**Gantry loading cell for laser marking**

**Who needs it and why**
- Makers of small turned fittings who mark every part at both ends. Today an operator loads the laser by hand.
- Each cell is built to order for one customer, about 10 a year.

**What it does**
- Takes parts from the customer's feeder, loads them into a laser marking cabinet, turns them over for the second mark and returns them.
- Parts: 24 mm diameter, 70 mm long, 0.25 kg, two at a time.
- Handling time: at most 30 s a pair for both marks, marking excluded.
- Another turned part can be set up by one fitter within an hour.

**What it meets on site**
- The feeder holds two upright parts, one behind the other, 120 mm apart, their feet 867 mm above the floor. The pick-up point is 453 mm left of the cabinet's side and 270 mm in front of its face. The floor below it belongs to the feeder.
- 400 V three-phase, 16 A plug, at most 900 W. Air at 6 bar.
- The customer's guard fence surrounds the cell.

**Safety**
- 30 W fibre laser; class 1 to EN 60825-1 while marking.
- If air or power fails, no part and no axis may drop.
- An operator leaning on the front edge with 500 N must not tip the cell.

**Limits**
- Room: 1,600 mm wide, 1,750 deep, 2,300 high.
- Mass: at most 450 kg, for the customers' small stackers.
- Works cost: at most €60,000, laser included.

**Who makes it**
- A special-machine builder with its own sheet-metal and machining shop.
- No money for production tooling beyond simple hand tools. Large sheets can only be deburred by hand.

## Design

**What the brief fixes**

Two parts weigh 0.5 kg, so payload is easy. The hard points are the feeder's free floor, a hatch that must be light-tight in seconds, and turning the parts over. The head has three stations: feeder, turning station and fixture.

**Bringing parts to the laser**

The head could reach into the cabinet, but then its beam would pass through the hatch and the shutter could not close. Instead a fixture with two nests rides on a slide, 700 mm from the loading place to under the lens. The head is free while the laser marks.

**A beam without an outer leg**

A leg under the beam's left end would stand in the feeder's place. The beam, 60 x 60 profile, therefore overhangs from two uprights on the cabinet. Carriage, head and parts weigh about 7.2 kg, or 71 N, 487 mm beyond the support. The profile is stiffer than a solid 15 x 60 aluminium bar, and even that would sag by only 71 x 487² x 1,125 / (3 x 70,000 x 270,000) = 0.33 mm.

**Turning the parts**

A second swivel on the head would add its 1.8 kg to the overhang. A fixed station carries it instead. Its axis lies midway between the hand-over point and the nests, so a 233 mm arm reaches both in one half turn. Hand, claws and parts, about 1.3 kg at 233 mm, and the arm itself need 3.5 N m; the swivel gives 10.

**Motors only where air won't do**

The cost aim decides the drives. Apart from the laser's focus, only the belt axis needs free positions (0, 376 and 842 mm), so it gets a closed-loop stepper. A rodless cylinder would need a retractable stop for the middle one.
- Belt: 1 N m x 4 / 35.7 mm = 112 N at the 28-tooth pulley. That accelerates 7.2 kg at over 10 m/s². Without the 4:1 gearbox even the motor's 1.9 N m at rest would give only 53 N, and an encoder line would be 0.22 mm instead of 0.056. We set the belt to about 200 N a run, above the 190 N peak, so the pulley shaft carries 400 N and runs in a bearing on each side.
- Lift: a guided 25 mm cylinder gives 295 N for 54 N of load. Its two middle heights are hard stops: shock absorbers land on an anvil between the nests and on a screw on the turning arm.
- Slide: 295 N moves 11 kg. At 0.5 m/s that is 1.4 J, and the cylinder's push adds 0.3 J per millimetre of damping. Its absorbers take 6 J, so their stroke must be confirmed to be below 15 mm.
- Wrist: 1.1 N m. At 180°/s it brings 0.06 J to absorbers for 0.25 J.
- Turner lift: 188 N against about 51 N.
- Shutter: 247 N upwards against about 77 N.
- Laser focus: a bought screw table, 500 N against 102 N.

**Grippers that hold without air**

A 32 mm piston rocks two bell cranks, which slide the jaws. Air and spring pull with 435 + 100 N, or 535 / 2 x 10 / 11 = 243 N a jaw before friction. The fingers are long and the jaw guides short, so we expect only about 100 N at the part, and 20 N on the spring alone. At a friction of 0.15, 2 x 20 x 0.15 = 6 N still holds a 2.5 N part. If the brake stops the lift from 0.3 m/s, the part slips by at most 0.3² / (2 x 14) m = 3.2 mm.

The turner's claws sit on catalogue grippers. We make the head's grippers because their 58 x 44 mm bodies also carry throttles and the blow nozzles' air. That works against the cost aim.

**Closing the hatch around a slide**

Rails, shafts, cylinder and leads all pass through the hatch. The shutter is a 3 mm sheet in acetal guides, with 2 mm of play a side for the welded frame. Its 285 mm stroke lifts its rubber flap to 1,083 mm; the lead on the fixture's connector passes at about 1,045. Shut, the flap laps two baffles, closes round the rails and shafts, and ends just above the chain tray, under which a third baffle closes the rest. Felt seals the top, and a slit rubber block seals the leads. The rails' side and bottom slots would lead light past flap and baffles, so 20 rubber plugs stop them at the hatch. The shafts' supports cover the top slots.

**Cabinet and stand**

A self-supporting cabinet in 6 mm plate would have about 6.5 m² x 47 kg/m² = 306 kg of skin, which takes the cell past 450 kg. A welded frame of 80 x 60 x 3 and 60 x 60 x 3 tube (17.6 m, 103 kg) with 2 mm panels (102 kg) weighs 205 kg.

The slide's rails are 60 x 120 profiles that run 650 mm into the cabinet and are bolted through its deck to the frame, which also carries the laser. The stand's short legs end 160 mm above the floor and carry no load. To tip the cell, a load on the front edge must reach 3,530 N x 287 / 532 = 1,900 N.

**Shapes for ten a year**

- Panels and brackets are laser-cut and bent; the steel panels are powder coated. Their bends stay square and simple.
- Plates and blocks are milled from 6061, mostly from two sides, and anodised. Nests, shaft, axle and sealing flanges are turned.
- Pistons, levers and jaws are steel, hardened and ground where they run.
- Profiles are sawn, drilled and tapped.
- Apart from drilling jigs, only the cable seal needs a tool, a two-plate hand mould. The slot plugs are cut from 15 mm rubber with a knife.
- Linear guides, cylinders, valves, laser, motor, sensors and chains are bought.

**Leads and tubes**

One energy chain lies on the beam and a second feeds the slide. The grippers' tubes and leads run in a sleeve, with one lead beside it. Its free loop is 280 mm long, for ties at most 180 mm apart. The stop button and the service cover's switch cut the 48 V, vent the air and disable the laser. The stowed mains cord rests on the edges of its hook. Bare sheet would chafe it, so rubber edging is glued to both edges.

**Assembly and change of part**

The frame is welded and coated, then takes floor, deck, laser and shutter. The stand slides in as one unit, followed by slide, turner, panels and belt axis. The head is built and leak-tested on the bench. Stops, throttles and sensors are set last.

For another part, nest plates, fingers and claws come off with 24 screws. Pins locate the nest plates.

**Check against the brief**

- Two parts of 24 x 70 mm, 0.25 kg each: met. The nests are bored to 24.2 mm, the hand-over height suits 70 mm, and the loads above include both parts.
- 30 s a pair: to be tested. At rated speeds the moves take 21 s (belt 5.1, slide 5.6, shutter 2.9, swing 2.0, lifts and jaws 5.7), which leaves 9 s for ramps and valves.
- Change within an hour: to be tested.
- Feeder: met, but without reserve. Its point lies 3 mm inside the belt axis's travel and at the lift's lower end, so the cell's levelling feet must set the head to the feeder's height. The floor below is free.
- 900 W: met. The 24 V side draws about 2.4 A, or 58 W, and the 48 V supply gives at most 240 W. At 85 % efficiency, and with the laser's 350 W, that makes about 700 W.
- 400 V and 6 bar: met, with a five-pole 16 A plug and a regulator for 6 bar, at which the air forces above are worked out.
- Guard fence: the customer's. Head, belt and slide are open, so its gate must be wired to the safety relay on site.
- Class 1: missed. The flap leaves gaps of 0.2 mm, and stray light could pass the deck's brush entry and sides towards the vents. The flap must therefore press on the chain tray and on all that it closes round; the shutter's added drag has to be tested. Below the flap, the baffles leave gaps of up to 0.5 mm at the deck, the shutter's guides and the slide's cylinder, which black sealant must fill. The deck's sides need seals, along its edges and in the 4 mm between frame and walls, and the brush entry a light-tight hood that still lets in air for the fume extractor. Stray light must then be measured, also at the key holes in front, to which the rails' hollows lead.
- Nothing drops: to be tested. The lift brake holds 320 N against 54; springs hold the parts, check valves the shutter and turner, and a brake the laser.
- Leaning: met, 1,900 N by estimate against 500 N.
- Room: met, about 1,430 x 1,560 x 2,085 mm of the 1,600 x 1,750 x 2,300 mm allowed.
- Mass: about 360 kg by estimate; to be weighed.
- Cost: not costed. Air axes, hard stops, catalogue units and the lack of tooling serve it. Bought units, material and hours must be added up against the €60,000 before release.

Weak spots, which stay open until the measures named are in place:
- At full lift the parts pass only 6 mm over the turner's swivel, so the belt axis may pass only with the turner's lift down. The controller must lock it by that lift's end switch.
- The wide rail's M4 screws have 0.25 mm of play a side over nineteen pitches; the ordered rail's hole tolerance must be confirmed.
- The large panels depend on careful hand brushing of their edges. Every edge within reach is also rounded with a hand deburring tool and checked before coating.

The tighter flap, the baffles' sealant, the deck's seals and the hood are not yet in the model that follows. All four must be settled before we release the cell for building.

design.py (build123d, millimetres) builds the pieces and their assembly, and ends with product, the parts list, where each made piece names the folder of its shop programs. Its other words: bodies: what moves as one, the first standing still; joins: how the copies of a body hold; joints: a tree, each at 0 in the pose drawn; stops: copies that meet at the end of a range; loops: pins that close a linkage; couples: gears, screws, belts and cables; springs: their two ends; cables: drawn only; order: each copy with the way it comes from, and how far; show: about six seconds of the product at work; slings: cloth or cord fast to two bodies; bends: pressed aside as the other moves; yearly: how many are made in a year; spec: the ratings, loads, sizes and flows of such a product; drives: what moves each axis; tools: tool points with their payload. Part 1 of 6:

FILE: design.py
"""Machine loading gantry cell: laser cabinet, belt axis, twin gripper head, fixture slide and turning station."""
import math
from collections import namedtuple
from contextlib import contextmanager

from build123d import *


X, Y, Z, O = Vector(1, 0, 0), Vector(0, 1, 0), Vector(0, 0, 1), Vector(0, 0, 0)
CUT, SIDES = Mode.SUBTRACT, (-1, 1)

# ---- Screws: ISO metric coarse, fine for sensors, dampers and glands; clearance holes to ISO 273, counterbores to DIN 974
PITCH = {3: 0.5, 4: 0.7, 5: 0.8, 6: 1, 8: 1, 10: 1, 16: 2, 20: 1.5, 32: 1.5}
CLEAR = {3: 3.4, 4: 4.5, 5: 5.5, 6: 6.6}
COUNTERBORE = {3: 6.5, 4: 8, 5: 10, 6: 11}
CAP_HEAD = {3: (5.5, 2.5), 4: (7, 3), 5: (8.5, 4), 6: (10, 5)}  # diameter, key
BUTTON_HEAD = {3: (5.7, 1.65, 2), 4: (7.6, 2.2, 2.5), 5: (9.5, 2.75, 3), 6: (10.5, 3.3, 4)}  # diameter, height, key
NUT = {4: (7, 3.2), 5: (8, 4.7), 6: (10, 5.2), 8: (13, 4), 16: (24, 8)}  # across flats, height; M8 and M16 are thin lock nuts
LOCK_NUT_H = {4: 5, 5: 6.2}  # ISO 10511
RIVET_NUT = {5: (7, 9.8, 5.5), 6: (9, 11.2, 6.5)}  # hole, length as set, length of its thread
PIN_D, PIN_L, PIN_DEEP, SPIGOT_D, SPIGOT_L = 4, 10, 5.5, 10, 4  # locating pins, half in each piece, and the tool flanges' spigots
PIN_SLOT_RUN, PIN_SLOT_PLAY = 1, 0.02  # by this much a pin's slot is longer and wider than the pin
PORT_DEEP, SENSOR_D, SENSOR_BORE, SET_SCREW_L, STOP_SCREW_L, STOP_HEAD = 5, 8, 8.1, 4, 30, 4  # the small air ports are M5, sensors' set screws M3, stop screws M6
# Screws and sensors in what moves are set with medium threadlocker, unless they have a lock nut
# A row of screws: size, length, what they clamp before their thread begins, the way their heads face, their seats
Bolts = namedtuple("Bolts", "d length grip way seats head", defaults=["Cap screw"])
BUTTON, BLACK = "Button screw", "Black screw"


def both(half):
    return (-half, half)


def grid(xs, ys, zs):
    """Every point that the given values of x, y and z make."""
    xs, ys, zs = (v if isinstance(v, (tuple, list)) else (v,) for v in (xs, ys, zs))
    return [Vector(x, y, z) for x in xs for y in ys for z in zs]


# ---- Slotted profile: 30 mm grid, 6 mm slot, 5 mm core holes for M6
CELL, PROFILE = 30, 60
SLOT_OPEN, SLOT_WIDE, SLOT_LIP, SLOT_DEEP, SLOT_FLOOR = 6.2, 12, 3, 9.5, 7.4
CORE_D, CORE_THREAD, PROFILE_WALL, PROFILE_R, CAP_T = 5, 22, 2.5, 2, 4
KEY_HOLE_D = 5.5  # for the key of a screw whose head lies in a slot
RIBS = 0.08

# ---- Cabinet; its origin is on the floor, under the middle of its face
HALF_W, DEPTH, HEIGHT, PILLAR_IN = 365, 900, 2080, 265
SKIRT_Z, HOOD_Z, DECK_Z, SHEET, BEND_R = 90, 1600, 700, 2, 2
TUBE_W, TUBE, TUBE_WALL, TUBE_R = 80, 60, 3, 6  # frame tube
POST_X, POST_Y, POST_Z, FOOT_PLATE_T = 319, (32, 868), (106, 2076), 16
LEVEL_Z = (180, 668, 2046)  # middles of the floor, deck and roof rails
FOCUS_Z = (1150, 1650)  # rails behind the laser's axis
CROSS_HALF, SET_BACK_Y, DECK_RAIL_Y = POST_X - TUBE_W / 2, 94, 560
PANEL_SCREW_X, UNIT_SCREW_X, STAND_SCREW_X = 220, 25, 185
HATCH_X, HATCH_TOP = (-210, 250), 1376
SERVICE_Y, SERVICE_Z, SERVICE_LAP, SERVICE_T = (128, 784), (150, 1524), 30, 1.5
SERVICE_WAYS = ((215, 620), (930, SERVICE_Z[1] - 9))  # the wall's openings below and above the deck
HANDLE_AT, POCKET_HALF, POCKET_DEEP = grid(-HALF_W - SERVICE_T, (SERVICE_Y[0] + 95, SERVICE_Y[1] - 95), 1450), (23, 50), 36
VENT_Y, VENT_Z, VENT_SLOT, VENT_PITCH, VENT_COUNT = sum(SERVICE_Y) / 2, (278, 378), (92, 6), 12, 48
GROMMETS = [(-340, 1157, 16), (-296, 1157, 16), (-315, 1113, 22)]  # x, z, hole
RECESS_Y, COVER_HALF, COVER_Z, COVER_DEEP = 20, 245, (1610, 2043), 15
LOWER_Y, LOWER_Z, DOOR_HALF, DOOR_Z, DOOR_Y = 62, (145, 636), 243, (163, 632), 55
DOORWAY_HALF, DOORWAY_Z, WINDOW_HALF, WINDOW_Z = 225, (215, 610), 142, (243, 550)
LATCH_AT, HINGE_X, HINGE_Z = Vector(192, DOOR_Y, 410), -248, (270, 550)
DOOR_AXIS, DOOR_OPEN, SEAL_W, SEAL_T = Vector(HINGE_X, DOOR_Y + SHEET / 2, 0), 104.5, 8, 7  # the foam is squeezed to 5
# Quarter-turn locks: barrel, spindle, its square, its screw, and the tongue's half width, thickness, reach and the ramp at its tip
Lock = namedtuple("Lock", "barrel spindle square screw half t reach tip")
DOOR_LOCK, LID_LOCK, LOCK_DEEP = Lock(22, 12, 8, (5, 10), 6, 5, 50, 9), Lock(16, 8, 5, (3, 6), 4, 3, 22.2, 1.2), 9.2
BUTTONS_X, BUTTONS_Z, PLUG_X, PLUG_Z, PLUG_HOLE = (255, 358), (702, 1196), 326, (952, 1015, 1078, 1141), 22
GUIDE_IN, GUIDE_DEEP, GROOVE_DEEP, SHUTTER_PLAY = 249, 40, 12, 2  # the play a side takes up the welded frame's 2 mm of tolerance
SHUTTER_Y, SHUTTER_T, SHUTTER_Z, SHUTTER_STROKE, SHUTTER_LUG_Z = 28, 3, (1113, 1680), 285, 1540
SHUTTER_LUG_T, LUG_STUDS = 6, grid(both(18), SHUTTER_Y, (SHUTTER_LUG_Z - 25, SHUTTER_LUG_Z - 45))
FLAP_T, FLAP_PLAY, FELT_W, LAP_Z = 2, 0.2, 16, HOOD_Z - 10  # light seals: flap under the shutter, felt over the hatch, lap of the upper front
GUIDE_STEP_Y, GUIDE_TOP = RECESS_Y + SHEET + 0.5, LAP_Z + 7  # a step on each guide keeps the upper front's foot out of the shutter's way
EYE_OF_SWITCH, EYE_D, TAG_HALF = Vector(34, 0, 1448), 18, (22, 10)  # the shut shutter brings its coded tag behind it
TAG_AT = EYE_OF_SWITCH + Vector(0, SHUTTER_Y, SHUTTER_STROKE)
CORD_AT, STOP_AT, AIR_AT, SWITCH_AT = Vector(-200, DEPTH, 330), Vector(0, DEPTH, 1400), Vector(130, DEPTH, 900), Vector(-120, DEPTH, 1400)
PLUG_AT, FUME_AT, FUME_D = Vector(-360, 935, 502), Vector(150, DEPTH, 1300), 50
ENTRIES = {"switch": grid(0, 0, (-36, 0, 36)), "stop": [O], "air": grid((0, 55), 0, 0)}  # M20 entries in the backs of the rear units
REAR_GLANDS = [at + q for at, name in ((SWITCH_AT, "switch"), (STOP_AT, "stop"), (AIR_AT, "air")) for q in ENTRIES[name]]
CABLE_WAY_AT, CABLE_WAY_HALF = Vector(0, 740, DECK_Z), (125, 45)
JUNCTION_AT, JUNCTION_HALF, JUNCTION_DEEP = Vector(-POST_X, POST_Y[0] + TUBE / 2, 930), (38, 130), 70
FOCUS_STROKE, FOCUS_AT, SUPPLY_AT = 150, Vector(0, POST_Y[1] - TUBE / 2, 1400), Vector(0, 420, 212)
BACK_EARTH_AT, DOOR_EARTH_AT = Vector(-130, DEPTH, 260), Vector(-180, DOOR_Y, 590)
DECK_EARTH_AT, COVER_EARTH_AT = Vector(-190, 780, DECK_Z), Vector(-HALF_W - SERVICE_T, 700, 560)
EARTH_BAR_AT, EARTH_BAR_STUDS, EARTH_BAR_FOOT = Vector(-245, 750, SUPPLY_AT.Z), grid(0, both(62), -SHEET), 3
EARTH_TERMINALS = grid(0, list(range(-48, 49, 12)), 12)  # one for each conductor
WALL_EARTH_AT, LOCK_WASHER_T, LUG_T = {s: Vector(s * HALF_W, 780, 580) for s in SIDES}, 0.6, 0.8
FRAME_EARTH = Bolts(5, 12, LOCK_WASHER_T + LUG_T, -Y, grid(-PANEL_SCREW_X, POST_Y[1] - TUBE / 2 - LOCK_WASHER_T - LUG_T, LEVEL_Z[1]), BUTTON)
LINING_Y, LINING_Z = (POST_Y[0] + TUBE / 2, POST_Y[1] - TUBE / 2), (DECK_Z, 1390)
LINING_BOLTS = [Bolts(5, 12, SHEET, -s * Y, grid(POST_X, y - s * SHEET, (LINING_Z[0] + 60, LINING_Z[1] - 60)), BUTTON) for s, y in zip(SIDES, LINING_Y)]
JUNCTION_BOLTS = Bolts(5, 16, 3, Y, [JUNCTION_AT + v for v in grid(0, 3, both(JUNCTION_HALF[1] + 8))], BUTTON)
WALL_BOLTS = Bolts(5, 12, SHEET, Y, grid(both(345), DEPTH, (300, 815, 967, 1431, 1722, 2000)), BUTTON)
HOOK_AT = WALL_BOLTS.seats[1]
HOOK_BOLTS = Bolts(5, 16, SHEET + 3, Y, [HOOK_AT + Y * 3], BUTTON)
HOOK_HALF, HOOK_LOW, EDGING_T = 12, -65, 1.5  # rubber edging keeps the stowed cord off the hook's bare edges
BACK_BOLTS = Bolts(5, 12, SHEET, Y, grid(both(PANEL_SCREW_X), DEPTH, (*LEVEL_Z[:2], *FOCUS_Z)), BUTTON)
ROOF_BOLTS = Bolts(5, 16, 2 * SHEET, Z, grid(both(PANEL_SCREW_X), (SET_BACK_Y, POST_Y[1]), HEIGHT), BLACK)
FLOOR_BOLTS = Bolts(5, 12, SHEET, Z, grid(both(PANEL_SCREW_X), (SET_BACK_Y, POST_Y[1]), SUPPLY_AT.Z), BUTTON)
DECK_BOLTS = Bolts(5, 12, SHEET, Z, grid(both(PANEL_SCREW_X), (DECK_RAIL_Y, POST_Y[1]), DECK_Z), BUTTON)
SILL_BOLTS = Bolts(5, 12, SHEET, -Y, grid(both(PANEL_SCREW_X), LOWER_Y, LEVEL_Z[0]), BUTTON)
LINTEL_BOLTS = Bolts(5, 12, SHEET, Y, grid(both(PANEL_SCREW_X), LOWER_Y + SHEET, LEVEL_Z[1]), BUTTON)
APRON_BOLTS = Bolts(5, 12, SHEET, -Y, grid(both(PANEL_SCREW_X), 0, LEVEL_Z[1]), BLACK)
JAMB_BOLTS = Bolts(4, 12, SHEET, -Y, grid(both(257), 0, (1220, 1570)), BLACK)
GUIDE_BOLTS = {s: Bolts(5, 30, 20, -s * X, grid(s * (CROSS_HALF - 20), 16, (800, 1250, 1500))) for s in SIDES}
BUTTONS_BOLTS = Bolts(5, 16, 2 * SHEET, -Y, grid(347, -SHEET, (720, 1182)), BUTTON)
SERVICE_STUDS = grid(-HALF_W - SERVICE_T, (SERVICE_Y[0] + 15, SERVICE_Y[1] - 15), (260, 860, 1490))
KEYHOLE_LIFT, KEYHOLE_D, BUTTON_NECK, BUTTON_D = 14, 16, 8, 12  # the cover hangs in keyholes
COVER_SWITCH_AT, COVER_TAG_AT, SWITCH_STUDS = Vector(SHEET - HALF_W, 140, 1200), Vector(-HALF_W, 172, 1200), grid(0, 0, both(20))
HINGE_FRAME_BOLTS = Bolts(4, 6, SHEET, Y, grid(HINGE_X - 7, LOWER_Y + SHEET, [z + v for z in HINGE_Z for v in (-19, -7)]), BUTTON)
LATCH_BOLTS = Bolts(4, 10, SHEET, Y, grid(LATCH_AT.X, DOOR_Y + SHEET, [LATCH_AT.Z + v for v in both(45)]), BUTTON)
INTERLOCK_AT = Vector(47, 0, EYE_OF_SWITCH.Z)
INTERLOCK_BOLTS = Bolts(5, 20, 12, -Y, grid((-13, 59, 106), -12, INTERLOCK_AT.Z))
RAM_AT = Vector(0, SET_BACK_Y, LEVEL_Z[2] - TUBE / 2)
RAM_BOLTS = Bolts(6, 16, 5, -Z, grid(both(UNIT_SCREW_X), SET_BACK_Y, RAM_AT.Z - 5))
RAM_L, RAM_ROD, RAM_PORTS = 420, SHUTTER_LUG_Z - RAM_AT.Z, grid(0, 13, (-13, -401))
RAM_PORT_D, RAM_PORT_PITCH, RAM_PORT_DEEP = 9.73, 0.907, 7  # G1/8, the ports of ISO 6432 at a bore of 25
RAM_THROTTLE_D, RAM_THROTTLE_STUB, RAM_THROTTLE_Z, RAM_THROTTLE_REACH = 13, 5, 10, 20
TAG_BOLTS = Bolts(3, 6, SHUTTER_T, Y, [TAG_AT + v for v in grid(both(16), SHUTTER_T, 0)], BUTTON)
CABLE_WAY_BOLTS = Bolts(4, 10, SHEET, -Z, [CABLE_WAY_AT + v for v in grid(both(CABLE_WAY_HALF[0] + 7), 0, -SHEET)], BUTTON)
FUME_BOLTS = Bolts(4, 10, SHEET, -Y, [FUME_AT + v for v in grid(both(36), -SHEET, 0)], BUTTON)
FOCUS_BOLTS = Bolts(6, 25, 10, -Y, grid(both(UNIT_SCREW_X), FOCUS_AT.Y - 10, FOCUS_Z))
FOCUS_DRIVE_AT = Vector(-60, -30, -185)  # on the side of the focus axis, below its carriage's way
FOCUS_DRIVE_BOLTS = Bolts(4, 12, 4, -X, [FOCUS_DRIVE_AT + v for v in grid(-4, 0, both(37))])
LASER_BOLTS = Bolts(6, 20, 10, -Y, grid(both(75), FOCUS_AT.Y - 90, [FOCUS_AT.Z + v for v in both(40)]))
SUPPLY_BOLTS = Bolts(5, 10, SHEET, -Z, grid(both(190), [SUPPLY_AT.Y + v for v in both(200)], SUPPLY_AT.Z - SHEET), BUTTON)
REAR_UNIT_BOLTS = Bolts(4, 10, SHEET, -Y, [p + Vector(v, -SHEET, 0) for p in (STOP_AT, AIR_AT, SWITCH_AT) for v in both(24)], BUTTON)

# ---- Stand and slide
STAND_HALF, STAND_Y, STAND_TOP, LEG_FOOT, TIE_Z = 200, (-500, 650), 820, 160, 246
RAIL_X, RAIL_Z, LEG_Y = STAND_HALF - CELL, STAND_TOP - PROFILE, STAND_Y[0] + CELL
TIE_HALF = STAND_HALF - PROFILE
DEEP_TIE_Y, CYLINDER_TIE_Y = (LEG_Y, 510), (-360, 400)
SHAFT_D, SHAFT_H, BUSH_H, BUSH_W, BUSH_L = 16, 25, 22, 53, 45
SUPPORT = [(20, 0), (20, 5), (9.5, 5), (4, 15), (4, SHAFT_H - 5)]  # half the outline of a shaft's support
LINE_Y = -270  # the plane in which head, fixture and turning arm meet
TABLE_T, TABLE_HALF, SLIDE_STROKE = 10, (198, 210), 700
SLIDE = Vector(0, LINE_Y, STAND_TOP + SHAFT_H + BUSH_H + TABLE_T)  # origin of the slide's pieces
BUSH_AT = grid(both(RAIL_X), both(182), -TABLE_T)
PUSH_X, PUSH_Y, PUSHER = 40, -60, (50, 60, 32)  # cylinder's line, and the block under the table
DRIVER_T, TONGUE, DRIVER_FLOAT = 10, (30, 10), 2  # the slider's tongue floats in the driver, across and in height
SLIDE_PORTS = grid(0, (12, 33), 0)  # both in the cylinder's front end
NEST_X, NEST_Y, NEST_D, NEST_SEAT, PART_D, NEST_DEEP, NEST_FLOOR = 24, 60, 38, 32, 24, 15, 8
PART_L = 70  # the cell is tooled for parts of 24 x 70 and 0.25 kg, two at a time
FIXTURE_HALF, FIXTURE_Z, NEST_PLATE_T = (75, 113), (12, 71), 6
FIXTURE_AT, SOCKET_AT = Vector(NEST_X, 0, 0), Vector(-18, 180, 0)
NEST_TOP, WEB_HALF, ANVIL_D, ANVIL_L = SLIDE.Z + FIXTURE_Z[1] + NEST_PLATE_T, 10, 6, 9  # the lift stops on an anvil in the web between the nests
NEST_PINS, NEST_LEADS = grid(both(60), 0, 0), grid(-FIXTURE_HALF[0], both(30), 30)
BOW_AT, BOW_HALF, BOW_OUT = Vector(FIXTURE_HALF[0], 0, 50), 64, 38
SOCKET_GLAND, SOCKET_WAY = Vector(33.5, 0, 138), Vector(24, 0, 7).normalized()
TROUGH_X, TROUGH_Z, TROUGH_OPEN, TRAY_Z = 264, (704, 825), -335, 798
READER_X, READER_Z = (-8, 60), (760, 866)
JOINT_SEAT = TIE_HALF + SLOT_LIP  # the heads lie in the slots, and draw their lips against the ends of ties and legs
TIE_BOLTS = {s: Bolts(6, 20, SLOT_LIP, s * X, grid(s * JOINT_SEAT, [y - 15 for y in DEEP_TIE_Y], (RAIL_Z - 45, RAIL_Z + 45)) + grid(s * JOINT_SEAT, [y + 15 for y in CYLINDER_TIE_Y], (RAIL_Z - 45, RAIL_Z - 15)), BUTTON) for s in SIDES}
LOW_TIE_BOLTS = {s: Bolts(6, 20, SLOT_LIP, s * X, [Vector(s * JOINT_SEAT, LEG_Y + s * v, TIE_Z + v) for v in both(15)], BUTTON) for s in SIDES}
LEG_BOLTS = {s: Bolts(6, 20, SLOT_LIP, Z, grid([s * RAIL_X + v for v in both(15)], LEG_Y + 15, DECK_Z + SLOT_LIP), BUTTON) for s in SIDES}
STAND_BOLTS = {s: Bolts(6, 12, TUBE_WALL + SHEET, -Z, grid(s * STAND_SCREW_X, (POST_Y[0], DECK_RAIL_Y), DECK_Z - SHEET - TUBE_WALL)) for s in SIDES}
SHAFT_BOLTS = {s: Bolts(5, 12, 5, Z, grid([s * RAIL_X + v for v in both(15)], (-420, -70, 280, 630), STAND_TOP + 5)) for s in SIDES}
TROUGH_BOLTS = Bolts(6, 12, SHEET, -Y, grid([RAIL_X + v for v in both(15)], STAND_Y[0] + CAP_T - SHEET, (RAIL_Z - 45, RAIL_Z + 45)), BLACK)
TROUGH_FOOT_Y, TROUGH_FOOT_BOLTS = (-130, -10), Bolts(5, 10, SHEET, -Z, grid(STAND_SCREW_X, (-110, -30), DECK_Z - SHEET), BUTTON)
TRAY_BOLTS = Bolts(5, 10, SHEET, X, grid(STAND_HALF + SHEET, (-280, -60, 170), RAIL_Z + 15), BUTTON)
BAFFLE_Y, BAFFLE_Z = SHUTTER_Y + SHUTTER_T + FLAP_T + 0.5, (DECK_Z + 0.5, 855)
BAFFLE_BOLTS = {s: Bolts(5, 10, SHEET, -s * X, grid(s * (TIE_HALF - SHEET), BAFFLE_Y + 20, (RAIL_Z - 45, RAIL_Z + 45)), BUTTON) for s in SIDES}
SIDE_BAFFLE_BOLTS = {-1: Bolts(5, 10, SHEET, -X, grid(-STAND_HALF - SHEET, (75, 105), RAIL_Z + 15), BUTTON),
                     1: Bolts(5, 12, 2 * SHEET, X, grid(STAND_HALF + 2 * SHEET, BAFFLE_Y + 20, (RAIL_Z - 45, RAIL_Z + 15)), BUTTON)}
LANE_X, LANE_TOP, LANE_L, LANE_SQUEEZE, LANES = -STAND_HALF - 5, RAIL_Z + 2, 20, 1.5, [(706, 7), (716, 7), (726, 6), (734, 4), (741, 4), (748, 4)]  # leads along the left rail: height, diameter
CYLINDER_BOLTS = [Bolts(5, 20, 12, Z, grid([PUSH_X + v for v in both(22)], y, RAIL_Z + 12)) for y in (CYLINDER_TIE_Y[0] - 15, CYLINDER_TIE_Y[1] + 15)]
DAMPER_AT = [Vector(PUSH_X, DEEP_TIE_Y[0] + 15, STAND_TOP), Vector(PUSH_X, DEEP_TIE_Y[1] - 15, STAND_TOP)]
DAMPER_BOLTS, DAMPER_Z = Bolts(6, 30, 22, Z, grid(both(17), 0, 22)), 22
READER_BOLTS = Bolts(5, 10, SHEET, -Y, grid((5, 49), STAND_Y[0] - SHEET, (RAIL_Z + 15, RAIL_Z + 45)), BUTTON)
READER_AT = Vector(32, STAND_Y[0] - 33, READER_Z[1])
READER_FOOT_BOLTS = Bolts(3, 6, SHEET, -Z, grid([READER_AT.X + v for v in both(18)], READER_AT.Y, READER_AT.Z - SHEET), BUTTON)
READER_HOOD_BOLTS = Bolts(3, 6, SHEET, X, grid(READER_AT.X + 32 + SHEET, [READER_AT.Y + v for v in both(15)], READER_AT.Z + 20), BUTTON)
BUSH_BOLTS = Bolts(5, 12, 4.5, Z, [p + v for p in BUSH_AT for v in grid(both(20), both(13), 4.5)])
PUSHER_BOLTS = Bolts(5, 45, PUSHER[2] + 4.5, Z, grid([PUSH_X + v for v in both(18)], [PUSH_Y + v for v in both(15)], -5.5))
FIXTURE_BOLTS = Bolts(6, 30, TABLE_T + FIXTURE_Z[0], -Z, grid([NEST_X + v for v in both(62)], both(50), -TABLE_T))
DOWEL_AT, DOWEL_D, DOWEL_L = grid(NEST_X, both(100), -TABLE_T), 6, 30
NEST_PLATE_BOLTS = Bolts(4, 12, NEST_PLATE_T, Z, grid(both(60), both(42), NEST_PLATE_T), BUTTON)
GATE_BOLTS = Bolts(3, 8, 3, -Y, grid([NEST_X + v for v in both(31)], -FIXTURE_HALF[1] - 3, FIXTURE_Z[0] + 6), BUTTON)
BLANK_BOLTS = Bolts(4, 8, 0, -Y, grid((NEST_X - 10, NEST_X + 21), -FIXTURE_HALF[1], 63), BUTTON)
SIDE_BLANK_BOLTS = Bolts(4, 8, 0, -X, grid(NEST_X - FIXTURE_HALF[0], both(80), 63), BUTTON)
BOW_BOLTS, BOW_PLACES = Bolts(5, 16, 6, X, grid(6, both(BOW_HALF), 0)), [Rot(0, 0, a) * Pos(BOW_AT) for a in (0, 180)]
SOCKET_BOLTS = Bolts(5, 16, TABLE_T, -Z, grid([SOCKET_AT.X + v for v in both(25)], SOCKET_AT.Y, -TABLE_T))
TOW_BOLTS = Bolts(4, 10, SHEET, Z, grid(172, (132, 156), SHEET), BUTTON)

# ---- Energy chains: outside width and height, link pitch
CHAIN_W, CHAIN_H, CHAIN_PITCH, CHAIN_FLOOR = 34, 26, 30, 3
Chain = namedtuple("Chain", "radius lower upper")  # radius of the pins' line, lengths of the two runs
BEAM_CHAIN, BEAM_CHAIN_AT = Chain(45, 750, 90), Vector(-866, -105, 1320)
SLIDE_CHAIN, SLIDE_CHAIN_AT = Chain(75, 390, 120), Vector(227, -220, TRAY_Z)

# ---- Beam and belt drive; origin of the drive's pieces on the pulley axis, at the beam's underside
UPRIGHT_Z, BEAM_X, BEAM_Y, BEAM_Z = (1260, 1752), (-893, 410), -90, 1290
STRIP_X, STRIP_T = (-888, 121), 15
STRIP_Y = BEAM_Y - CELL - STRIP_T
WIDE_W, WIDE_H, WIDE_X, WIDE_PITCH, WIDE_ROWS = 37, 11, (-881, 119), 50, 22  # wide rail of size 21
BLOCK_W, BLOCK_H, BLOCK_L, BUFFER_D = 54, 21, 59, 11
WIDE_HOLES = [Vector(WIDE_X[0] + WIDE_PITCH * (k + 0.5), STRIP_Y - WIDE_H, BEAM_Z + v) for k in range(20) for v in both(WIDE_ROWS / 2)]
STOP_HOLES = [WIDE_HOLES[0], WIDE_HOLES[-2]]
PLUG_HOLES = [p for p in WIDE_HOLES if p not in STOP_HOLES]
TEETH, BELT_PITCH, BELT_W, BELT_Z, SPAN = 28, 8, 20, -36, 1232  # HTD 8M
BELT_BACK, BELT_LAND, BELT_TOOTH = 1.5, 0.69, 3.4
PITCH_R = TEETH * BELT_PITCH / 2 / math.pi
DRIVE = Vector(432, BEAM_Y, BEAM_Z - CELL)
IDLER = DRIVE - X * SPAN
DRIVE_PLATE_T, DRIVE_HALF, DRIVE_END, BRIDGE_Z, MOTOR_PLATE_Z = 12, 38, 49, (-61, -51), (54, 64)
BEARING_D, BEARING_OD, BEARING_W, SEAT_D, KEY_W, KEY_L = 10, 26, 8, 12, 4, 20  # 6000-2RS; DIN 6885 key
HUB_PLAY = 0.3  # the drive pulley's hub is shorter than its seat, so that both bearings are pressed home on the shaft's shoulders
BEARING_FLOAT = 0.7  # the upper bearing's seat is deeper than its ring, so that the bridge's screws put no thrust on the balls
GEAR_RATIO, MOTOR_Z, MOTOR_W, MOTOR_L, MOTOR_HOLES = 4, 127, 56.4, 76, 47.14  # NEMA 23
UPRIGHT_BOLTS = {s: Bolts(6, 12, TUBE_WALL + SHEET, Y, grid([s * POST_X + v for v in both(15)], TUBE_WALL + SHEET, (1420, 1700))) for s in SIDES}
ANGLE_AT = grid([s * POST_X + v for s in SIDES for v in both(15)], -PROFILE, BEAM_Z + CELL)
ANGLE_FOOT_BOLTS, ANGLE_BACK_BOLTS = Bolts(6, 12, 5, Z, grid(0, -15, 5)), Bolts(6, 12, 5, -Y, grid(0, -5, 40))
STRIP_BOLTS = Bolts(6, 16, 8, -Y, grid((-831, -681, -481, -281, -81, 69), STRIP_Y + 7, [BEAM_Z + v for v in both(15)]))
WIDE_BOLTS = Bolts(4, 16, 5.7, -Y, [p + Y * 5.3 for p in PLUG_HOLES])
BUFFER_BOLTS = Bolts(4, 25, 14, -Y, [p - Y * 3 for p in STOP_HOLES])
# The belt clamp covers the first switch over the last 48 mm before the left buffer, so that homing knows its way; the second marks the turner's reach
HOME_AT = grid((-670, -315), STRIP_Y + 7.5, BEAM_Z - CELL)
HOME_BOLTS = Bolts(3, 10, 4, -Z, grid(both(15), 0, -4))
LIMIT_AT, LIMIT_BOLTS = Vector(221, BEAM_Y - 15, BEAM_Z - CELL), Bolts(4, 12, 4, -Z, grid(both(8.5), 0, -4))  # the belt jaw trips it 25 before the right buffer
RAIL_SEAMS, RAIL_END_BOLTS = (-395, 57), Bolts(3, 6, 0, -Y, grid(WIDE_X[0] + 7, STRIP_Y - WIDE_H, [BEAM_Z + v for v in both(WIDE_ROWS / 2)]), BUTTON)
ANGLE_SLOPE, ANGLE_PEGS = [(-27, 8), (-7, 64)], grid(both(10), -17, 24)
TIE_AT, TIE_OUT = grid(-POST_X - CELL, -CELL, (1385, 1690)), 13
BEAM_EARTH = Bolts(5, 10, LOCK_WASHER_T + LUG_T, Z, grid((-255, 398), BEAM_Y + 15, BEAM_Z + CELL + LOCK_WASHER_T + LUG_T), BUTTON)
DRIVE_BOLTS = Bolts(6, 12, 5, -Z, grid((-100, -50), both(15), -5))
DRIVE_START, THRUST_X, THRUST_BOLTS = -115, (-185, -127), Bolts(6, 12, 5, -Z, grid(-168, both(15), -5))  # the block takes the belt's pull off the drive plate
BRIDGE_BOLTS = Bolts(5, 55, 44, -Z, grid(41, both(30), -56) + grid(-65, both(12), -56))
TOWER_BOLTS = Bolts(4, 70, MOTOR_PLATE_Z[0] + 7.5, -Z, grid((-15, 20), both(21), -7.5))
GEAR_BOLTS = Bolts(3, 12, 6, -Z, grid(both(13), 0, MOTOR_PLATE_Z[0] + 4) + grid(0, both(13), MOTOR_PLATE_Z[0] + 4))
MOTOR_BOLTS = Bolts(5, 12, 5, Z, grid(both(MOTOR_HOLES / 2), both(MOTOR_HOLES / 2), MOTOR_Z + 5))
HUB_SCREW, SUN_SCREW = Bolts(3, 10, 5.5, Y, grid(8.5, 5, -11.5)), Bolts(3, 8, 4, Y, grid(6.8, 3.5, 115))
IDLER_BOLTS, IDLER_SLOT = Bolts(6, 20, DRIVE_PLATE_T, -Z, grid(both(48), both(15), -DRIVE_PLATE_T)), 8
AXLE_BOLTS = Bolts(5, 40, 33.2, -Z, grid(0, 0, BELT_Z - BEARING_W - 1.2))
ANCHOR_X, ANCHOR_BOLTS = (-88, -68), Bolts(6, 12, 5, -Z, grid(-78, both(15), -5))
JACK_BOLTS = Bolts(5, 35, 26, -X, grid(ANCHOR_X[0], 0, -DRIVE_PLATE_T / 2))

# ---- Carriage; origin on the ball block's face
HEAD_X, CARRIAGE_T = -818, 12
CARRIAGE = Vector(HEAD_X, STRIP_Y - BLOCK_H, BEAM_Z)
X_RANGE = [p.X - HEAD_X - s * (BUFFER_D + BLOCK_L) / 2 for s, p in zip(SIDES, STOP_HOLES)]
CLAMP_X, CLAMP_HALF, CLAMP_Z, CARRIAGE_FOOT = 162, 34, (-88, -42), -42
BELT_BACK_Y = BEAM_Y - PITCH_R - BELT_BACK - CARRIAGE.Y
BELT_MID_Z = DRIVE.Z + BELT_Z - BEAM_Z
BLOCK_BOLTS = Bolts(5, 12, 6, -Y, grid(both(9.5), -6, both(15.5)))
SLIDER_BOLTS = Bolts(5, 20, CARRIAGE_T, Y, grid(-18, 0, (40, 62)))
MAST_BOLTS = Bolts(5, 20, CARRIAGE_T + SHEET, Y, grid(18, SHEET, (40, 62)))
CLAMP_BOLTS = Bolts(5, 30, 20, -Z, grid([CLAMP_X + v for v in both(9)], -CARRIAGE_T / 2, CARRIAGE_FOOT - 20))
BELT_BOLTS = Bolts(4, 45, BELT_BACK_Y + 7 + BELT_BACK + BELT_LAND, -Y, grid([CLAMP_X + v for v in both(22)], -7, [BELT_MID_Z + v for v in both(17)]))
HOSE_AT = Vector(165, -34, 0)
HOSE_BOLTS = Bolts(4, 10, SHEET, -Y, grid([HOSE_AT.X + v for v in both(9)], -CARRIAGE_T - SHEET, -20), BUTTON)

# ---- Head; origin on the wrist axis, on top of the cross plate
HEAD = Vector(HEAD_X, LINE_Y, 1066)
LIFT_STROKE, BARREL_W, BARREL_T, BARREL_CAP, SLIDER_L, SLIDER_H, BARREL_BORE = 200, 62, 45, 12, 78, 18, 25
BARREL_Y, BARREL_Z = 39, 6
CROSS_T, CROSS_HALF_Y, HUB_X, HUB_Z, HUB_Y = 11, 82, (-29, 83), (124, 181), 9
WRIST_BOLTS = Bolts(5, 25, 18, -Y, grid(both(22), BARREL_Y - 18, (14, 48)))
VALVE_BOLTS = Bolts(4, 20, 13, -Y, grid(both(22), BARREL_Y - 13, 77))
HUB_BOLTS = Bolts(4, 20, 13, -Y, grid(both(22), BARREL_Y - 13, HUB_Z[0] + 6))
FLANGE_BOLTS, FLANGE_PIN = Bolts(4, 12, 6.5, -Z, grid(both(8), both(12.5), -6.5)), X * 15
# The lift ends on a shock absorber at each working height: the long one on the fixture's anvil, the short one on the turner's stop screw
LIFT_STOPS, STOP_BLOCK_HALF = [Vector(0, 0, -184), Vector(-17, 0, -155)], (9, 8)
STOP_BLOCK_BOLTS = Bolts(4, 16, 6.5, Z, grid((-22, -11), 0, -4.5))
WRIST_PORTS, BRAKE_PORT = grid(30, -20, (24, 38)), Vector(20, BARREL_T + SLIDER_H / 2, SLIDER_L / 2)
HUB_PORTS = [(-16, 166, 35), (-18, 146, 60), (14, 170, 5), (36, 164, 15), (58, 160, 0), (38, 140, 25), (6, 146, 70)]  # x, z, lean of the plug's tag

# ---- Gripper
GRIPPER_AT = grid(0, both(NEST_Y), -CROSS_T)
GRIP_HALF, BODY_Z, HOUSING_Z, LID_Z, FINGER_Z = (29, 22), -44, -71, -82, -165
BORE_D, BORE_TOP, ROD_D, NECK_D, PISTON_Z, PISTON_TRAVEL = 32, -4, 10, 3.6, (-22.5, -16.5), 1.8
GLAND_Z, GLAND_RIM_D, GLAND_RIM_T, SPRING_D, SPRING_WIRE, SPRING_FREE = -37, 36, 2, 20, 1.8, 32
PIVOT_Y, PIVOT_Z, PIVOT_D, LEVER_IN, LEVER_OUT, LEVER_T, LEVER_END = 14, -58, 4, 10, 11, 8, 4
PIVOT_MOUTHS, PIVOT_DEEP, PUNCH_D = grid(-GRIP_HALF[0], both(PIVOT_Y), PIVOT_Z), 41, 3
PIVOT_SEAT_D, PIVOT_ENTRY_D, PIVOT_ENTRY_L = 3.98, 4.2, 18  # the pins, m6, pass free through their entries and are pressed into seats reamed H7
JAW_HALF, JAW_T, JAW_Y, TAB_HALF, TAB_Y, TAB_Z, PLAY = 20, 4, (2.5, 22), 11, (4, 11), -98, 0.05
JAW_PLAY, NOTCH_HALF, NOTCH_L = 0.1, 5.5, 55
FINGER_HALF, FINGER_T, LID_HALF_Y, NOZZLE_X, FEELER_AT, FEELER_OUT = 17.5, 8, 32, 39, Vector(22, -28, -129), 42
GRIP_SWITCH_AT, GRIP_SWITCH_L = grid(-GRIP_HALF[0], both(NEST_Y), -CROSS_T / 2), 27  # they read the magnets in the pistons
# The left throttles lead above and below the piston. The right ones feed the nozzles from a gallery that has its own port, and no way into the bore
PORT_X, PORT_Z = 14, (-14, -33)
PISTON_PORTS, NOZZLE_PORTS = (grid(x, -GRIP_HALF[1], PORT_Z) for x in both(PORT_X))
GALLERY_AT, BLOW_PORT = Vector(PORT_X, -14.5, 0), Vector(GRIP_HALF[0], -14.5, sum(PORT_Z) / 2)
GRIP_PINS, FEELER_Y = [Vector(s * 24.5, s * 7, 0) for s in SIDES], (FEELER_AT.Y - 9, FEELER_AT.Y + 6)
TOP_BOLTS = Bolts(4, 16, 6.5, Z, grid(both(24.5), both(16), 6.5))
STACK_BOLTS = Bolts(4, 40, 33, -Z, grid(both(24.5), both(16), LID_Z + 5))
FINGER_BOLTS = Bolts(4, 10, 3.5, Y, grid(both(6), TAB_Y[1] + 3.5, -91), BLACK)
NOZZLE_BOLTS = Bolts(3, 16, 10, -Z, grid(24.5, both(4.5), LID_Z - 10))
FEELER_BOLTS = Bolts(3, 16, HOUSING_Z - LID_Z, Z, grid((7, 14), FEELER_AT.Y, HOUSING_Z))

# ---- Turning station; origin on the swing axis, in the arm's plane
TURNER = Vector(-209, LINE_Y, 1003)
ARM_R, ARM_T, ARM_Z, ARM_END, HAND_T, HAND_HALF, TURNER_STROKE = NEST_X - TURNER.X, 10, (-84, -31), -260, 10, (36, 80), 20
COLUMN_X, COLUMN_Y, COLUMN_Z, COLUMN_BACK, COLUMN_STEP = (-11, 9), (-142, -84), (-298, 9), 110, -133
GUIDE_AT, GUIDE_H = Vector(COLUMN_X[1], -113, -30), 24
LIFT_X, LIFT_Y, LIFT_Z, SWIVEL_Y, SWIVEL_HALF, PILOT_D = (33, 53), (-130, -40), (-108, 15), (48, 60), 53, 70
JACK_AT, LINK_T = Vector(-29, -65, -98), 12  # end of the lift cylinder's rod
OUTRIGGER_X, OUTRIGGER_Y, OUTRIGGER_Z, REST_T = (-228, COLUMN_X[0]), 70, -190, 12
HAND_AT = grid(-ARM_R, both(NEST_Y), ARM_Z[0])
CLAW_Z, CLAW_TIP, CLAW_TRAVEL, STUB_X, STUB_H, STUB_HALF = 53, 96, 2, 29, 34, 12.5
# A flag on each claw runs over its sensor. Set in their clamps, one sensor of a pair reports the claws open, and the other that they hold a part
FLAG_X, FLAG_T, SENSOR_GAP = STUB_X - CLAW_TRAVEL / 2, 2, 2
FLAG_Z = CLAW_TIP - FLAG_T
VEE_ANGLE, VEE_L, CLAW_FACE = 120, 22, 10  # the groove centres the part, and keeps it upright
VEE_X = PART_D / 2 / math.sin(math.radians(VEE_ANGLE / 2))
CLAW_PORTS, CLAW_PINS, ARM_PIN, HAND_PINS = grid(0, 11, (12, 26)), grid(0, both(7), 0), Vector(-15, ARM_T / 2, 0), grid((-254, -203), 0, ARM_Z[0])
JACK_PORTS, SWIVEL_PORTS = grid(-18, 0, (-17, -72)), grid(-15, both(10), 72)
OVER_NEST = NEST_TOP - HEAD.Z - LIFT_STOPS[0].Z  # the lift's two working heights
OVER_TURNER = OVER_NEST + 2 * (TURNER.Z - NEST_TOP + NEST_DEEP) - PART_L
STOP_POST_AT, STOP_POST_H, STOP_TOP = Vector(LIFT_STOPS[1].X - ARM_R, 0, ARM_Z[1]), 45, HEAD.Z + OVER_TURNER + LIFT_STOPS[1].Z - TURNER.Z
COLUMN_BOLTS = Bolts(6, 20, 13, -X, grid(COLUMN_X[1] - 13, (-60, 25), [RAIL_Z + v - TURNER.Z for v in (-45, 15)]))
OUTRIGGER_CORES = [(OUTRIGGER_Y + u, OUTRIGGER_Z + v) for u in both(15) for v in both(15)]
ROOT_BOLTS = Bolts(6, 25, 13, X, [Vector(COLUMN_X[0] + 13, y, z) for y, z in OUTRIGGER_CORES])
REST_BOLTS = Bolts(6, 20, 5, -X, [Vector(OUTRIGGER_X[0] - 5, y, z) for y, z in OUTRIGGER_CORES])
SHIELD_BOLTS = Bolts(5, 12, 5, -Z, grid((-185, -125), OUTRIGGER_Y + 15, OUTRIGGER_Z - CELL - 5), BUTTON)
GUIDE_RAIL_BOLTS = Bolts(4, 16, 7, X, grid(COLUMN_X[1] + 7, GUIDE_AT.Y, (-80, -20)))
GUIDE_BLOCK_BOLTS = Bolts(4, 16, 11, X, grid(LIFT_X[0] + 11, [GUIDE_AT.Y + v for v in both(13)], [GUIDE_AT.Z + v for v in both(13)]))
JACK_BODY_BOLTS = Bolts(4, 40, 31, -X, grid(COLUMN_X[0] - 31, [JACK_AT.Y + v for v in both(14)], -165))
ROD_BOLTS = Bolts(6, 20, LINK_T, Z, [JACK_AT + Z * LINK_T])
LINK_BOLTS = Bolts(4, 25, 15, X, grid(LIFT_X[0] + 15, [JACK_AT.Y + v for v in both(5)], JACK_AT.Z + LINK_T / 2))
SWIVEL_PLATE_BOLTS = Bolts(6, 25, 12, Y, grid(43, SWIVEL_Y[1], (-96, -72)))
SWIVEL_BOLTS = Bolts(5, 16, 6.5, -Y, grid(both(38), SWIVEL_Y[1] - 6.5, both(38)))
ARM_BOLTS = Bolts(4, 16, ARM_T, -Y, grid(both(10), -ARM_T / 2, both(10)))
HAND_BOLTS = Bolts(4, 16, 5.5, -Z, grid((-241, -216), 0, ARM_Z[0] - 5.5))
CLAW_BODY_BOLTS = Bolts(3, 12, 6, -Z, grid(both(10), 0, -6))
CLAW_BOLTS = Bolts(3, 8, 4, Z, grid(7, both(4), CLAW_Z + 4))
STUB_BOLTS = Bolts(3, 12, 6, -Z, grid(STUB_X, both(9), -6))
BAR_BOLTS = Bolts(4, 25, 15, X, grid(LIFT_X[0] + 15, (-80, -55), 5))
ARM_SENSOR_BOLTS = Bolts(3, 16, 10, -X, grid(8, -20, (24, 34)))
EYE_AT = Vector(75, -118, -13)
EYE_BOLTS = Bolts(4, 16, 9, X, grid(LIFT_X[1] + 9, EYE_AT.Y, (-60, -80)))
TERMINAL_BOLTS = Bolts(5, 20, 12, -X, grid(COLUMN_X[0] - 12, -118, (-280, -145)))

# ---- Control box
BOX = Vector(10, -PROFILE - 3, 1615)
BOX_HALF, BOX_DEEP, BOX_T, LID_RIM, LID_GAP = (300, 150), 120, 1.5, 18, 3
TRAY_HALF = [v - LID_GAP for v in BOX_HALF]
DIN_X, DIN_Z = (-262, 180), (52, -88)  # 35 mm rails to EN 60715
LOCK_AT, BOX_HINGE_X = grid(both(200), -BOX_DEEP, 126), both(255)
VENT_AT = grid(both(225), -63, TRAY_HALF[1])
INLET_AT, NETWORK_AT, OUTLET_AT = Vector(-TRAY_HALF[0], -66, -60), Vector(-TRAY_HALF[0], -66, 40), Vector(TRAY_HALF[0], -52, -102)
INLET_HOLES, INLET_CUT, INLET_HALF = (32, 130), (35, 112), 60  # bulkhead housing of size 24B
BOARD_AT, BOARD_SIZE, BOARD_T, STANDOFF_D = Vector(238, -10, 30), (96, 160), 1.6, 4.2
BOARD_HOLES = [(u * (BOARD_SIZE[0] / 2 - 5), v * (BOARD_SIZE[1] / 2 - 5)) for u in SIDES for v in (-1, 0, 1)]
BOX_EARTH_AT, LID_EARTH_AT = Vector(-40, 0, -130), Vector(-200, -BOX_DEEP, -118)
STRAP_X, STRAP_Z = (255, 345), (1469, 1757)
STRAP_BOLTS = {s: Bolts(6, 10, 3, -Y, grid(s * (POST_X + 15), BOX.Y, (STRAP_Z[0] + 17, STRAP_Z[1] - 17)), BUTTON) for s in SIDES}
BOX_BOLTS = Bolts(5, 10, BOX_T + 3, -Y, grid([v - BOX.X for v in both(267)], -BOX_T, [z - BOX.Z for z in (STRAP_Z[0] + 17, STRAP_Z[1] - 17)]), BUTTON)
DIN_BOLTS = Bolts(4, 8, BOX_T + 1, -Y, grid((DIN_X[0] + 8, DIN_X[1] - 8), -BOX_T - 1, DIN_Z), BUTTON)
VENT_BOLTS = Bolts(4, 8, BOX_T, -Z, [p + v for p in VENT_AT for v in grid(both(48), 0, -BOX_T)], BUTTON)
INLET_BOLTS = Bolts(4, 8, BOX_T, X, [INLET_AT + v for v in grid(BOX_T, *[both(v / 2) for v in INLET_HOLES])] + [NETWORK_AT + v for v in grid(BOX_T, 0, both(14))], BUTTON)
OUTLET_BOLTS = Bolts(4, 8, BOX_T, -X, [OUTLET_AT + v for v in grid(-BOX_T, both(24), 0)], BUTTON)
LID_AXIS, LID_OPEN, GASKET_T = Vector(0, LID_RIM - BOX_DEEP - 2, -BOX_HALF[1] - 3.2), 170, 1.6  # the foam is squeezed to between 1 and 1.2
BOX_HINGE_BOLTS = Bolts(3, 8, 4, -Z, grid([x + v for x in BOX_HINGE_X for v in both(10)], -86, -TRAY_HALF[1] - 4), BUTTON)
CLINCH_AT = [q + Z * (BOX_HINGE_BOLTS.grip + BOX_T) for q in BOX_HINGE_BOLTS.seats]
BOARD_BOLTS = Bolts(3, 6, BOARD_T, -Y, [BOARD_AT + Vector(u, -BOARD_T, v) for u, v in BOARD_HOLES], BUTTON)
DEVICES = {  # left edge, width, height, depth, rail; the supplies, 63 x 125 x 114, lie on their sides
    "Logic supply": (-246, 114, 125, 72, 0), "Motor supply": (-126, 114, 125, 72, 0), "Safety relay": (-4, 22.5, 99, 100, 0), "Controller": (24, 100, 100, 75, 0), "Stepper drive": (128, 34, 118, 76, 0),
    "Circuit breakers": (-245, 54, 85, 70, 1), "Contactor": (-185, 45, 60, 62, 1), "Fuse module": (-134, 36, 85, 70, 1), "Terminals": (-90, 250, 56, 44, 1)}


# ======================================================================== features that the pieces are built from
def frame(at, way, across=None):
    """A place whose z points along way."""
    return Plane(origin=at, x_dir=across or (Y if abs(way.X) > 0.9 else X), z_dir=way).location


def block(xs, ys, zs, mode=Mode.ADD):
    with Locations(tuple(sum(v) / 2 for v in (xs, ys, zs))):
        Box(*(abs(b - a) for a, b in (xs, ys, zs)), mode=mode)


def rods(d, length, starts, way, mode=Mode.ADD):
    """Round bosses, or holes, from each start along way."""
    with Locations(*[frame(p, way) for p in starts]):
        Cylinder(d / 2, length, align=(Align.CENTER, Align.CENTER, Align.MIN), mode=mode)


def outline(corners):
    """A flat face through corners (u, v) or (u, v, radius)."""
    with BuildSketch() as sketch:
        turn = sum(a[0] * b[1] - a[1] * b[0] for a, b in zip(corners, corners[1:] + corners[:1]))
        Polygon(*[c[:2] for c in (corners if turn > 0 else corners[::-1])], align=None)
        for r in sorted({c[2] for c in corners if len(c) > 2 and c[2]}):
            spots = [Vector(*c[:2]) for c in corners if c[2:] == (r,)]
            fillet([v for v in sketch.vertices() if any((Vector(v) - p).length < 1e-4 for p in spots)], r)
    return sketch.sketch


def oblong(us, vs, r=0):
    return [(us[0], vs[0], r), (us[1], vs[0], r), (us[1], vs[1], r), (us[0], vs[1], r)]

def plane(axis, at):
    """Across x the sketch's axes are y and z, across y they are x and z, across z they are x and y."""
    return Plane.YZ.offset(at) if axis == X else Plane.XZ.offset(-at) if axis == Y else Plane.XY.offset(at)


def prism(axis, limits, corners, mode=Mode.ADD):
    extrude(plane(axis, limits[0]) * outline(corners), amount=limits[1] - limits[0], dir=axis, mode=mode)


def turned(corners, mode=Mode.ADD):
    """A round body about z through corners (radius, z)."""
    revolve(Plane.XZ * outline(corners), Axis.Z, mode=mode)


def folded(axis, limits, skin, t=SHEET, r=BEND_R):
    """Sheet bent square at each corner of skin; the metal lies on the skin's left."""
    points = [Vector(*p) for p in skin]
    lefts = [Z.cross((b - a).normalized()) for a, b in zip(points, points[1:])]
    near, far = [skin[0]], [tuple(points[0] + lefts[0] * t)[:2]]
    for p, a, b in zip(points[1:], lefts, lefts[1:]):
        inward = a.cross(b).Z > 0
        near.append((p.X, p.Y, r + t if inward else r))
        far.append((*tuple(p + (a + b) * t)[:2], r if inward else r + t))
    prism(axis, limits, near + [skin[-1], tuple(points[-1] + lefts[-1] * t)[:2]] + far[::-1])


def pan(half_x, half_z, back, front, t):
    """A sheet at y = back with four flanges that reach to y = front; the side flanges close the corners."""
    way, bend = (1 if front > back else -1), 2 * t
    folded(Z, both(half_z - bend), [(-half_x, front), (-half_x, back), (half_x, back), (half_x, front)][::way], t, t)
    folded(X, both(half_x - bend), [(front, half_z), (back, half_z), (back, -half_z), (front, -half_z)][::way], t, t)
    for s in SIDES:
        block((s * half_x, s * (half_x - t)), (back + way * bend, front), both(half_z - t / 2))


def clear(bolts, at=O, sunk=0, through=None):
    """Clearance holes for a row of screws in a piece whose origin is at; sunk: counterbores."""
    rods(CLEAR[bolts.d], through or bolts.grip, [p - at for p in bolts.seats], -bolts.way, CUT)
    if sunk:
        rods(COUNTERBORE[bolts.d], sunk, [p - at for p in bolts.seats], bolts.way, CUT)


def lead_in(d, mouth, way, size=0.5):
    """A chamfer at the mouth of a bore that goes along way."""
    with Locations(frame(mouth, way)):
        Cone(d / 2 + size, d / 2, size, align=(Align.CENTER, Align.CENTER, Align.MIN), mode=CUT)


def thread_depth(bolts):
    return math.ceil(bolts.length - bolts.grip + 1.5 * PITCH[bolts.d])


def tapped(d, depth, mouths, way, through=False):
    rods(d, depth, mouths, way, CUT)
    if not through:
        rods(d - PITCH[d], depth + 2 * PITCH[d], mouths, way, CUT)


def tap(bolts, at=O, through=0):
    """The threads that a row of screws goes into: blind, or through a wall."""
    tapped(bolts.d, through or thread_depth(bolts), mouths_of(bolts, at), -bolts.way, through)


def mouths_of(bolts, at=O):
    """Where a row of screws leaves what it clamps."""
    return [p - at - bolts.way * bolts.grip for p in bolts.seats]


def ports(mouths, way):
    """Threads for air fittings in a bought unit."""
    rods(5, PORT_DEEP, mouths, way, CUT)


def tube_port(mouth, way):
    """A built-in push-in port for the 6 mm supply tube."""
    rods(11, 4, [mouth], way)
    rods(6.2, 14, [mouth + way * 4], -way, CUT)


def rivet_holes(d, mouths, way):
    """Countersunk holes in a tube's wall, for flush rivet nuts."""
    rods(RIVET_NUT[d][0], TUBE_WALL, mouths, way, CUT)
    for mouth in mouths:
        lead_in(RIVET_NUT[d][0], mouth, way)


def rivet(bolts, at):
    rivet_holes(bolts.d, mouths_of(bolts, at), -bolts.way)


def key_holes(bolts, at, deep):
    rods(KEY_HOLE_D, deep, mouths_of(bolts, at), bolts.way, CUT)


def some(bolts, keep):
    return bolts._replace(seats=[p for p in bolts.seats if keep(p)])


def near(bolts, at, reach=70):
    return some(bolts, lambda p: (p - at).length < reach)


def shifted(bolts, place):
    return bolts._replace(seats=[(place * Pos(p)).position for p in bolts.seats], way=(place * Pos(bolts.way)).position - place.position)


def profile_section(deep):
    """Outline and hollows of the 60 x 60 or 60 x 120 profile, as corners (u, v, radius)."""
    half_u, half_v, rim, voids = CELL, deep / 2, [], []
    slot = [(SLOT_OPEN / 2, 0), (SLOT_OPEN / 2, SLOT_LIP), (SLOT_WIDE / 2, SLOT_LIP), (SLOT_WIDE / 2, 7), (SLOT_FLOOR / 2, SLOT_DEEP)]
    slot = [(-a, b) for a, b in slot] + slot[::-1]
    for k, (along, out) in enumerate([(half_u, half_v), (half_v, half_u)] * 2):
        side = [(-along, -out, PROFILE_R)] + [(c + a, b - out, 0) for c in range(15 - int(along), int(along), CELL) for a, b in slot]
        for _ in range(k):
            side = [(-v, u, r) for u, v, r in side]
        rim += side
    outer, inner = [(9.5, 9.5), (9.5, 19), (7, 22), (7, CELL - PROFILE_WALL)], [(9.5, 9.5), (9.5, 15 - PROFILE_WALL / 2)]
    for c in range(CELL - int(half_v), int(half_v), CELL):
        half = [(u, -v) for u, v in (outer if c == CELL - half_v else inner)[:0:-1]] + [(v, -u) for u, v in outer] + [(v, u) for u, v in outer[::-1]] + (outer if c == half_v - CELL else inner)[1:]
        voids.append([(u, v + c) for u, v in half + [(-u, v) for u, v in half[::-1]]])
    voids += [oblong((s * 23, s * (CELL - PROFILE_WALL)), (t * (half_v - 7), t * (half_v - PROFILE_WALL))) for s in SIDES for t in SIDES]
    return rim, voids, [(u, v) for u in both(15) for v in range(15 - int(half_v), int(half_v), CELL)]


def profile(axis, limits, deep=PROFILE, tapped_ends=()):
    """A length of slotted profile; its four outer core holes are tapped M6 at the ends named (0, 1)."""
    rim, voids, cores = profile_section(deep)
    start = plane(axis, limits[0])
    with BuildSketch() as section:
        add(outline(rim))
        for void in voids:
            add(outline(void), mode=CUT)
        with Locations(*cores):
            Circle(CORE_D / 2, mode=CUT)
    extrude(start * section.sketch, amount=limits[1] - limits[0], dir=axis)
    for end in tapped_ends:
        mouths = [plane(axis, limits[end]).from_local_coords((u, v)) for u in both(15) for v in both(deep / 2 - 15)]
        rods(6, CORE_THREAD, mouths, axis * (1 - 2 * end), CUT)


def tube(axis, limits, wide):
    prism(axis, limits, oblong(both(wide / 2), both(TUBE / 2), TUBE_R))
    prism(axis, limits, oblong(both(wide / 2 - TUBE_WALL), both(TUBE / 2 - TUBE_WALL), TUBE_R - TUBE_WALL), CUT)


def slots(axis, limits, middles, size, angle=0):
    """Round-ended slots of size (length, width) about each middle (u, v)."""
    with BuildSketch() as sketch:
        with Locations(*middles):
            SlotOverall(*size, rotation=angle)
    extrude(plane(axis, limits[0]) * sketch.sketch, amount=limits[1] - limits[0], dir=axis, mode=CUT)


def hole_and_slot(d, limits, first, second):
    """Seats for two upright pins: the reamed hole sets the place, and the slot, which points at it, only the angle."""
    rods(d, limits[1] - limits[0], grid(first.X, first.Y, limits[0]), Z, CUT)
    slots(Z, limits, [(second.X, second.Y)], (d + PIN_SLOT_RUN, d + PIN_SLOT_PLAY), math.degrees(math.atan2(second.Y - first.Y, second.X - first.X)))


def hexagon(flats, limits, mode=Mode.ADD):
    prism(Z, limits, [(flats / math.sqrt(3) * math.cos(k * math.pi / 3), flats / math.sqrt(3) * math.sin(k * math.pi / 3)) for k in range(6)], mode)


# ======================================================================== cabinet
def post(side, front):
    """Origin in the middle of the tube, at floor level."""
    at = Vector(side * POST_X, POST_Y[not front], 0)
    with BuildPart() as p:
        tube(Z, POST_Z, TUBE_W)
        if front:
            clear(UPRIGHT_BOLTS[side], at, sunk=TUBE)  # the heads go in through the far wall
            rivet(GUIDE_BOLTS[side], at)
            if side > 0:
                rivet(BUTTONS_BOLTS, at)
                rivet(LINING_BOLTS[0], at)
            else:
                rivet(JUNCTION_BOLTS, at)
            for x, z, d in GROMMETS if side < 0 else []:
                rods(d, TUBE, [Vector(x, SHEET, z) - at], Y, CUT)
        else:
            rivet(LINING_BOLTS[1], at)
            for s in SIDES:
                rivet(some(WALL_BOLTS, lambda q: q.X * s > 0), Vector(s * POST_X, at.Y, 0))
    return p.part


def make_left_post():
    return post(-1, True)


def make_right_post():
    return post(1, True)


def make_rear_post():
    return post(1, False)


def make_side_rail():
    with BuildPart() as p:
        tube(Y, both((POST_Y[1] - POST_Y[0] - TUBE) / 2), TUBE_W)
        rods(8, TUBE_WALL, [-Z * TUBE / 2], Z, CUT)  # vent for welding and coating
    return p.part


def make_cross_rail():
    """One hole pattern serves all nine."""
    with BuildPart() as p:
        tube(X, both(CROSS_HALF), TUBE)
        for way in (Y, -Y, Z):
            rivet_holes(5, [X * x + way * TUBE / 2 for x in both(PANEL_SCREW_X)], -way)
        for way in (-Y, -Z):
            rivet_holes(6, [X * x + way * TUBE / 2 for x in both(UNIT_SCREW_X)], -way)
        for s in SIDES:
            clear(some(STAND_BOLTS[s], lambda q: q.Y == POST_Y[0]), Vector(0, POST_Y[0], LEVEL_Z[1]), sunk=TUBE)
    return p.part


def make_foot_plate():
    with BuildPart() as p:
        prism(Z, (0, FOOT_PLATE_T), oblong(both(TUBE_W / 2), both(TUBE / 2), TUBE_R))
        tapped(16, FOOT_PLATE_T, [O], Z, through=True)
    return p.part


def vents(limits):
    slots(X, sorted(limits), [(VENT_Y + VENT_PITCH * (k - (VENT_COUNT - 1) / 2), z) for k in range(VENT_COUNT) for z in VENT_Z], VENT_SLOT, 90)


def side_wall(side):
    with BuildPart() as p:
        x, inner = side * HALF_W, side * PILLAR_IN
        folded(Z, (SKIRT_Z, HOOD_Z), [(inner, 0), (x, 0), (x, DEPTH), (inner, DEPTH)][::side])
        clear(some(WALL_BOLTS, lambda q: q.X * side > 0))
        clear(UPRIGHT_BOLTS[side])
        rods(5, SHEET, [WALL_EARTH_AT[side]], -side * X, CUT)
        if side < 0:
            for heights in SERVICE_WAYS:
                prism(X, (x, x + SHEET), oblong((SERVICE_Y[0] + SERVICE_LAP, SERVICE_Y[1] - SERVICE_LAP), heights, 10), CUT)
            wide = BUTTON_NECK + 0.6
            slots(X, (x, x + SHEET), [(q.Y, q.Z + (KEYHOLE_LIFT + wide - BUTTON_NECK) / 2) for q in SERVICE_STUDS], (KEYHOLE_LIFT + wide, wide), 90)
            rods(KEYHOLE_D, 2 * SHEET, [q + Z * KEYHOLE_LIFT for q in SERVICE_STUDS], X, CUT)
            rods(5, SHEET, [COVER_SWITCH_AT + q for q in SWITCH_STUDS], -X, CUT)
            for gx, z, d in GROMMETS:
                rods(d, SHEET, [Vector(gx, 0, z)], Y, CUT)
        else:
            vents((x, x - SHEET))
            clear(BUTTONS_BOLTS)
            rods(PLUG_HOLE + 4, SHEET, grid(PLUG_X, 0, PLUG_Z), Y, CUT)
    return p.part


def make_left_wall():
    return side_wall(-1)


def make_right_wall():
    return side_wall(1)


def hood_side(side):
    with BuildPart() as p:
        x, inner = side * HALF_W, side * PILLAR_IN
        folded(Z, (HOOD_Z, HEIGHT - SHEET), [(inner, RECESS_Y + SHEET), (inner, 0), (x, 0), (x, DEPTH), (inner, DEPTH)][::side])
        clear(some(WALL_BOLTS, lambda q: q.X * side > 0))
        clear(UPRIGHT_BOLTS[side])
    return p.part


def make_left_hood():
    return hood_side(-1)


def make_right_hood():
    return hood_side(1)


PANEL_HALF = PILLAR_IN - 0.5


def make_roof():
    with BuildPart() as p:
        prism(Z, (HEIGHT - SHEET, HEIGHT), [(-HALF_W, 0, 4), (-PILLAR_IN, 0, 4), (-PILLAR_IN, RECESS_Y, 2), (PILLAR_IN, RECESS_Y, 2), (PILLAR_IN, 0, 4), (HALF_W, 0, 4), (HALF_W, DEPTH, 4), (-HALF_W, DEPTH, 4)])
        clear(ROOF_BOLTS)
    return p.part


def make_upper_front():
    """Its foot laps down behind the front plate's flange."""
    with BuildPart() as p:
        folded(X, both(PANEL_HALF), [(SET_BACK_Y + TUBE / 2, HEIGHT - SHEET), (RECESS_Y, HEIGHT - SHEET), (RECESS_Y, LAP_Z)])
        clear(ROOF_BOLTS)
    return p.part


COVER_AT = Vector(0, RECESS_Y - COVER_DEEP, sum(COVER_Z) / 2)


def make_upper_cover():
    with BuildPart() as p:
        pan(COVER_HALF, (COVER_Z[1] - COVER_Z[0]) / 2, 0, COVER_DEEP, BOX_T)
    return p.part
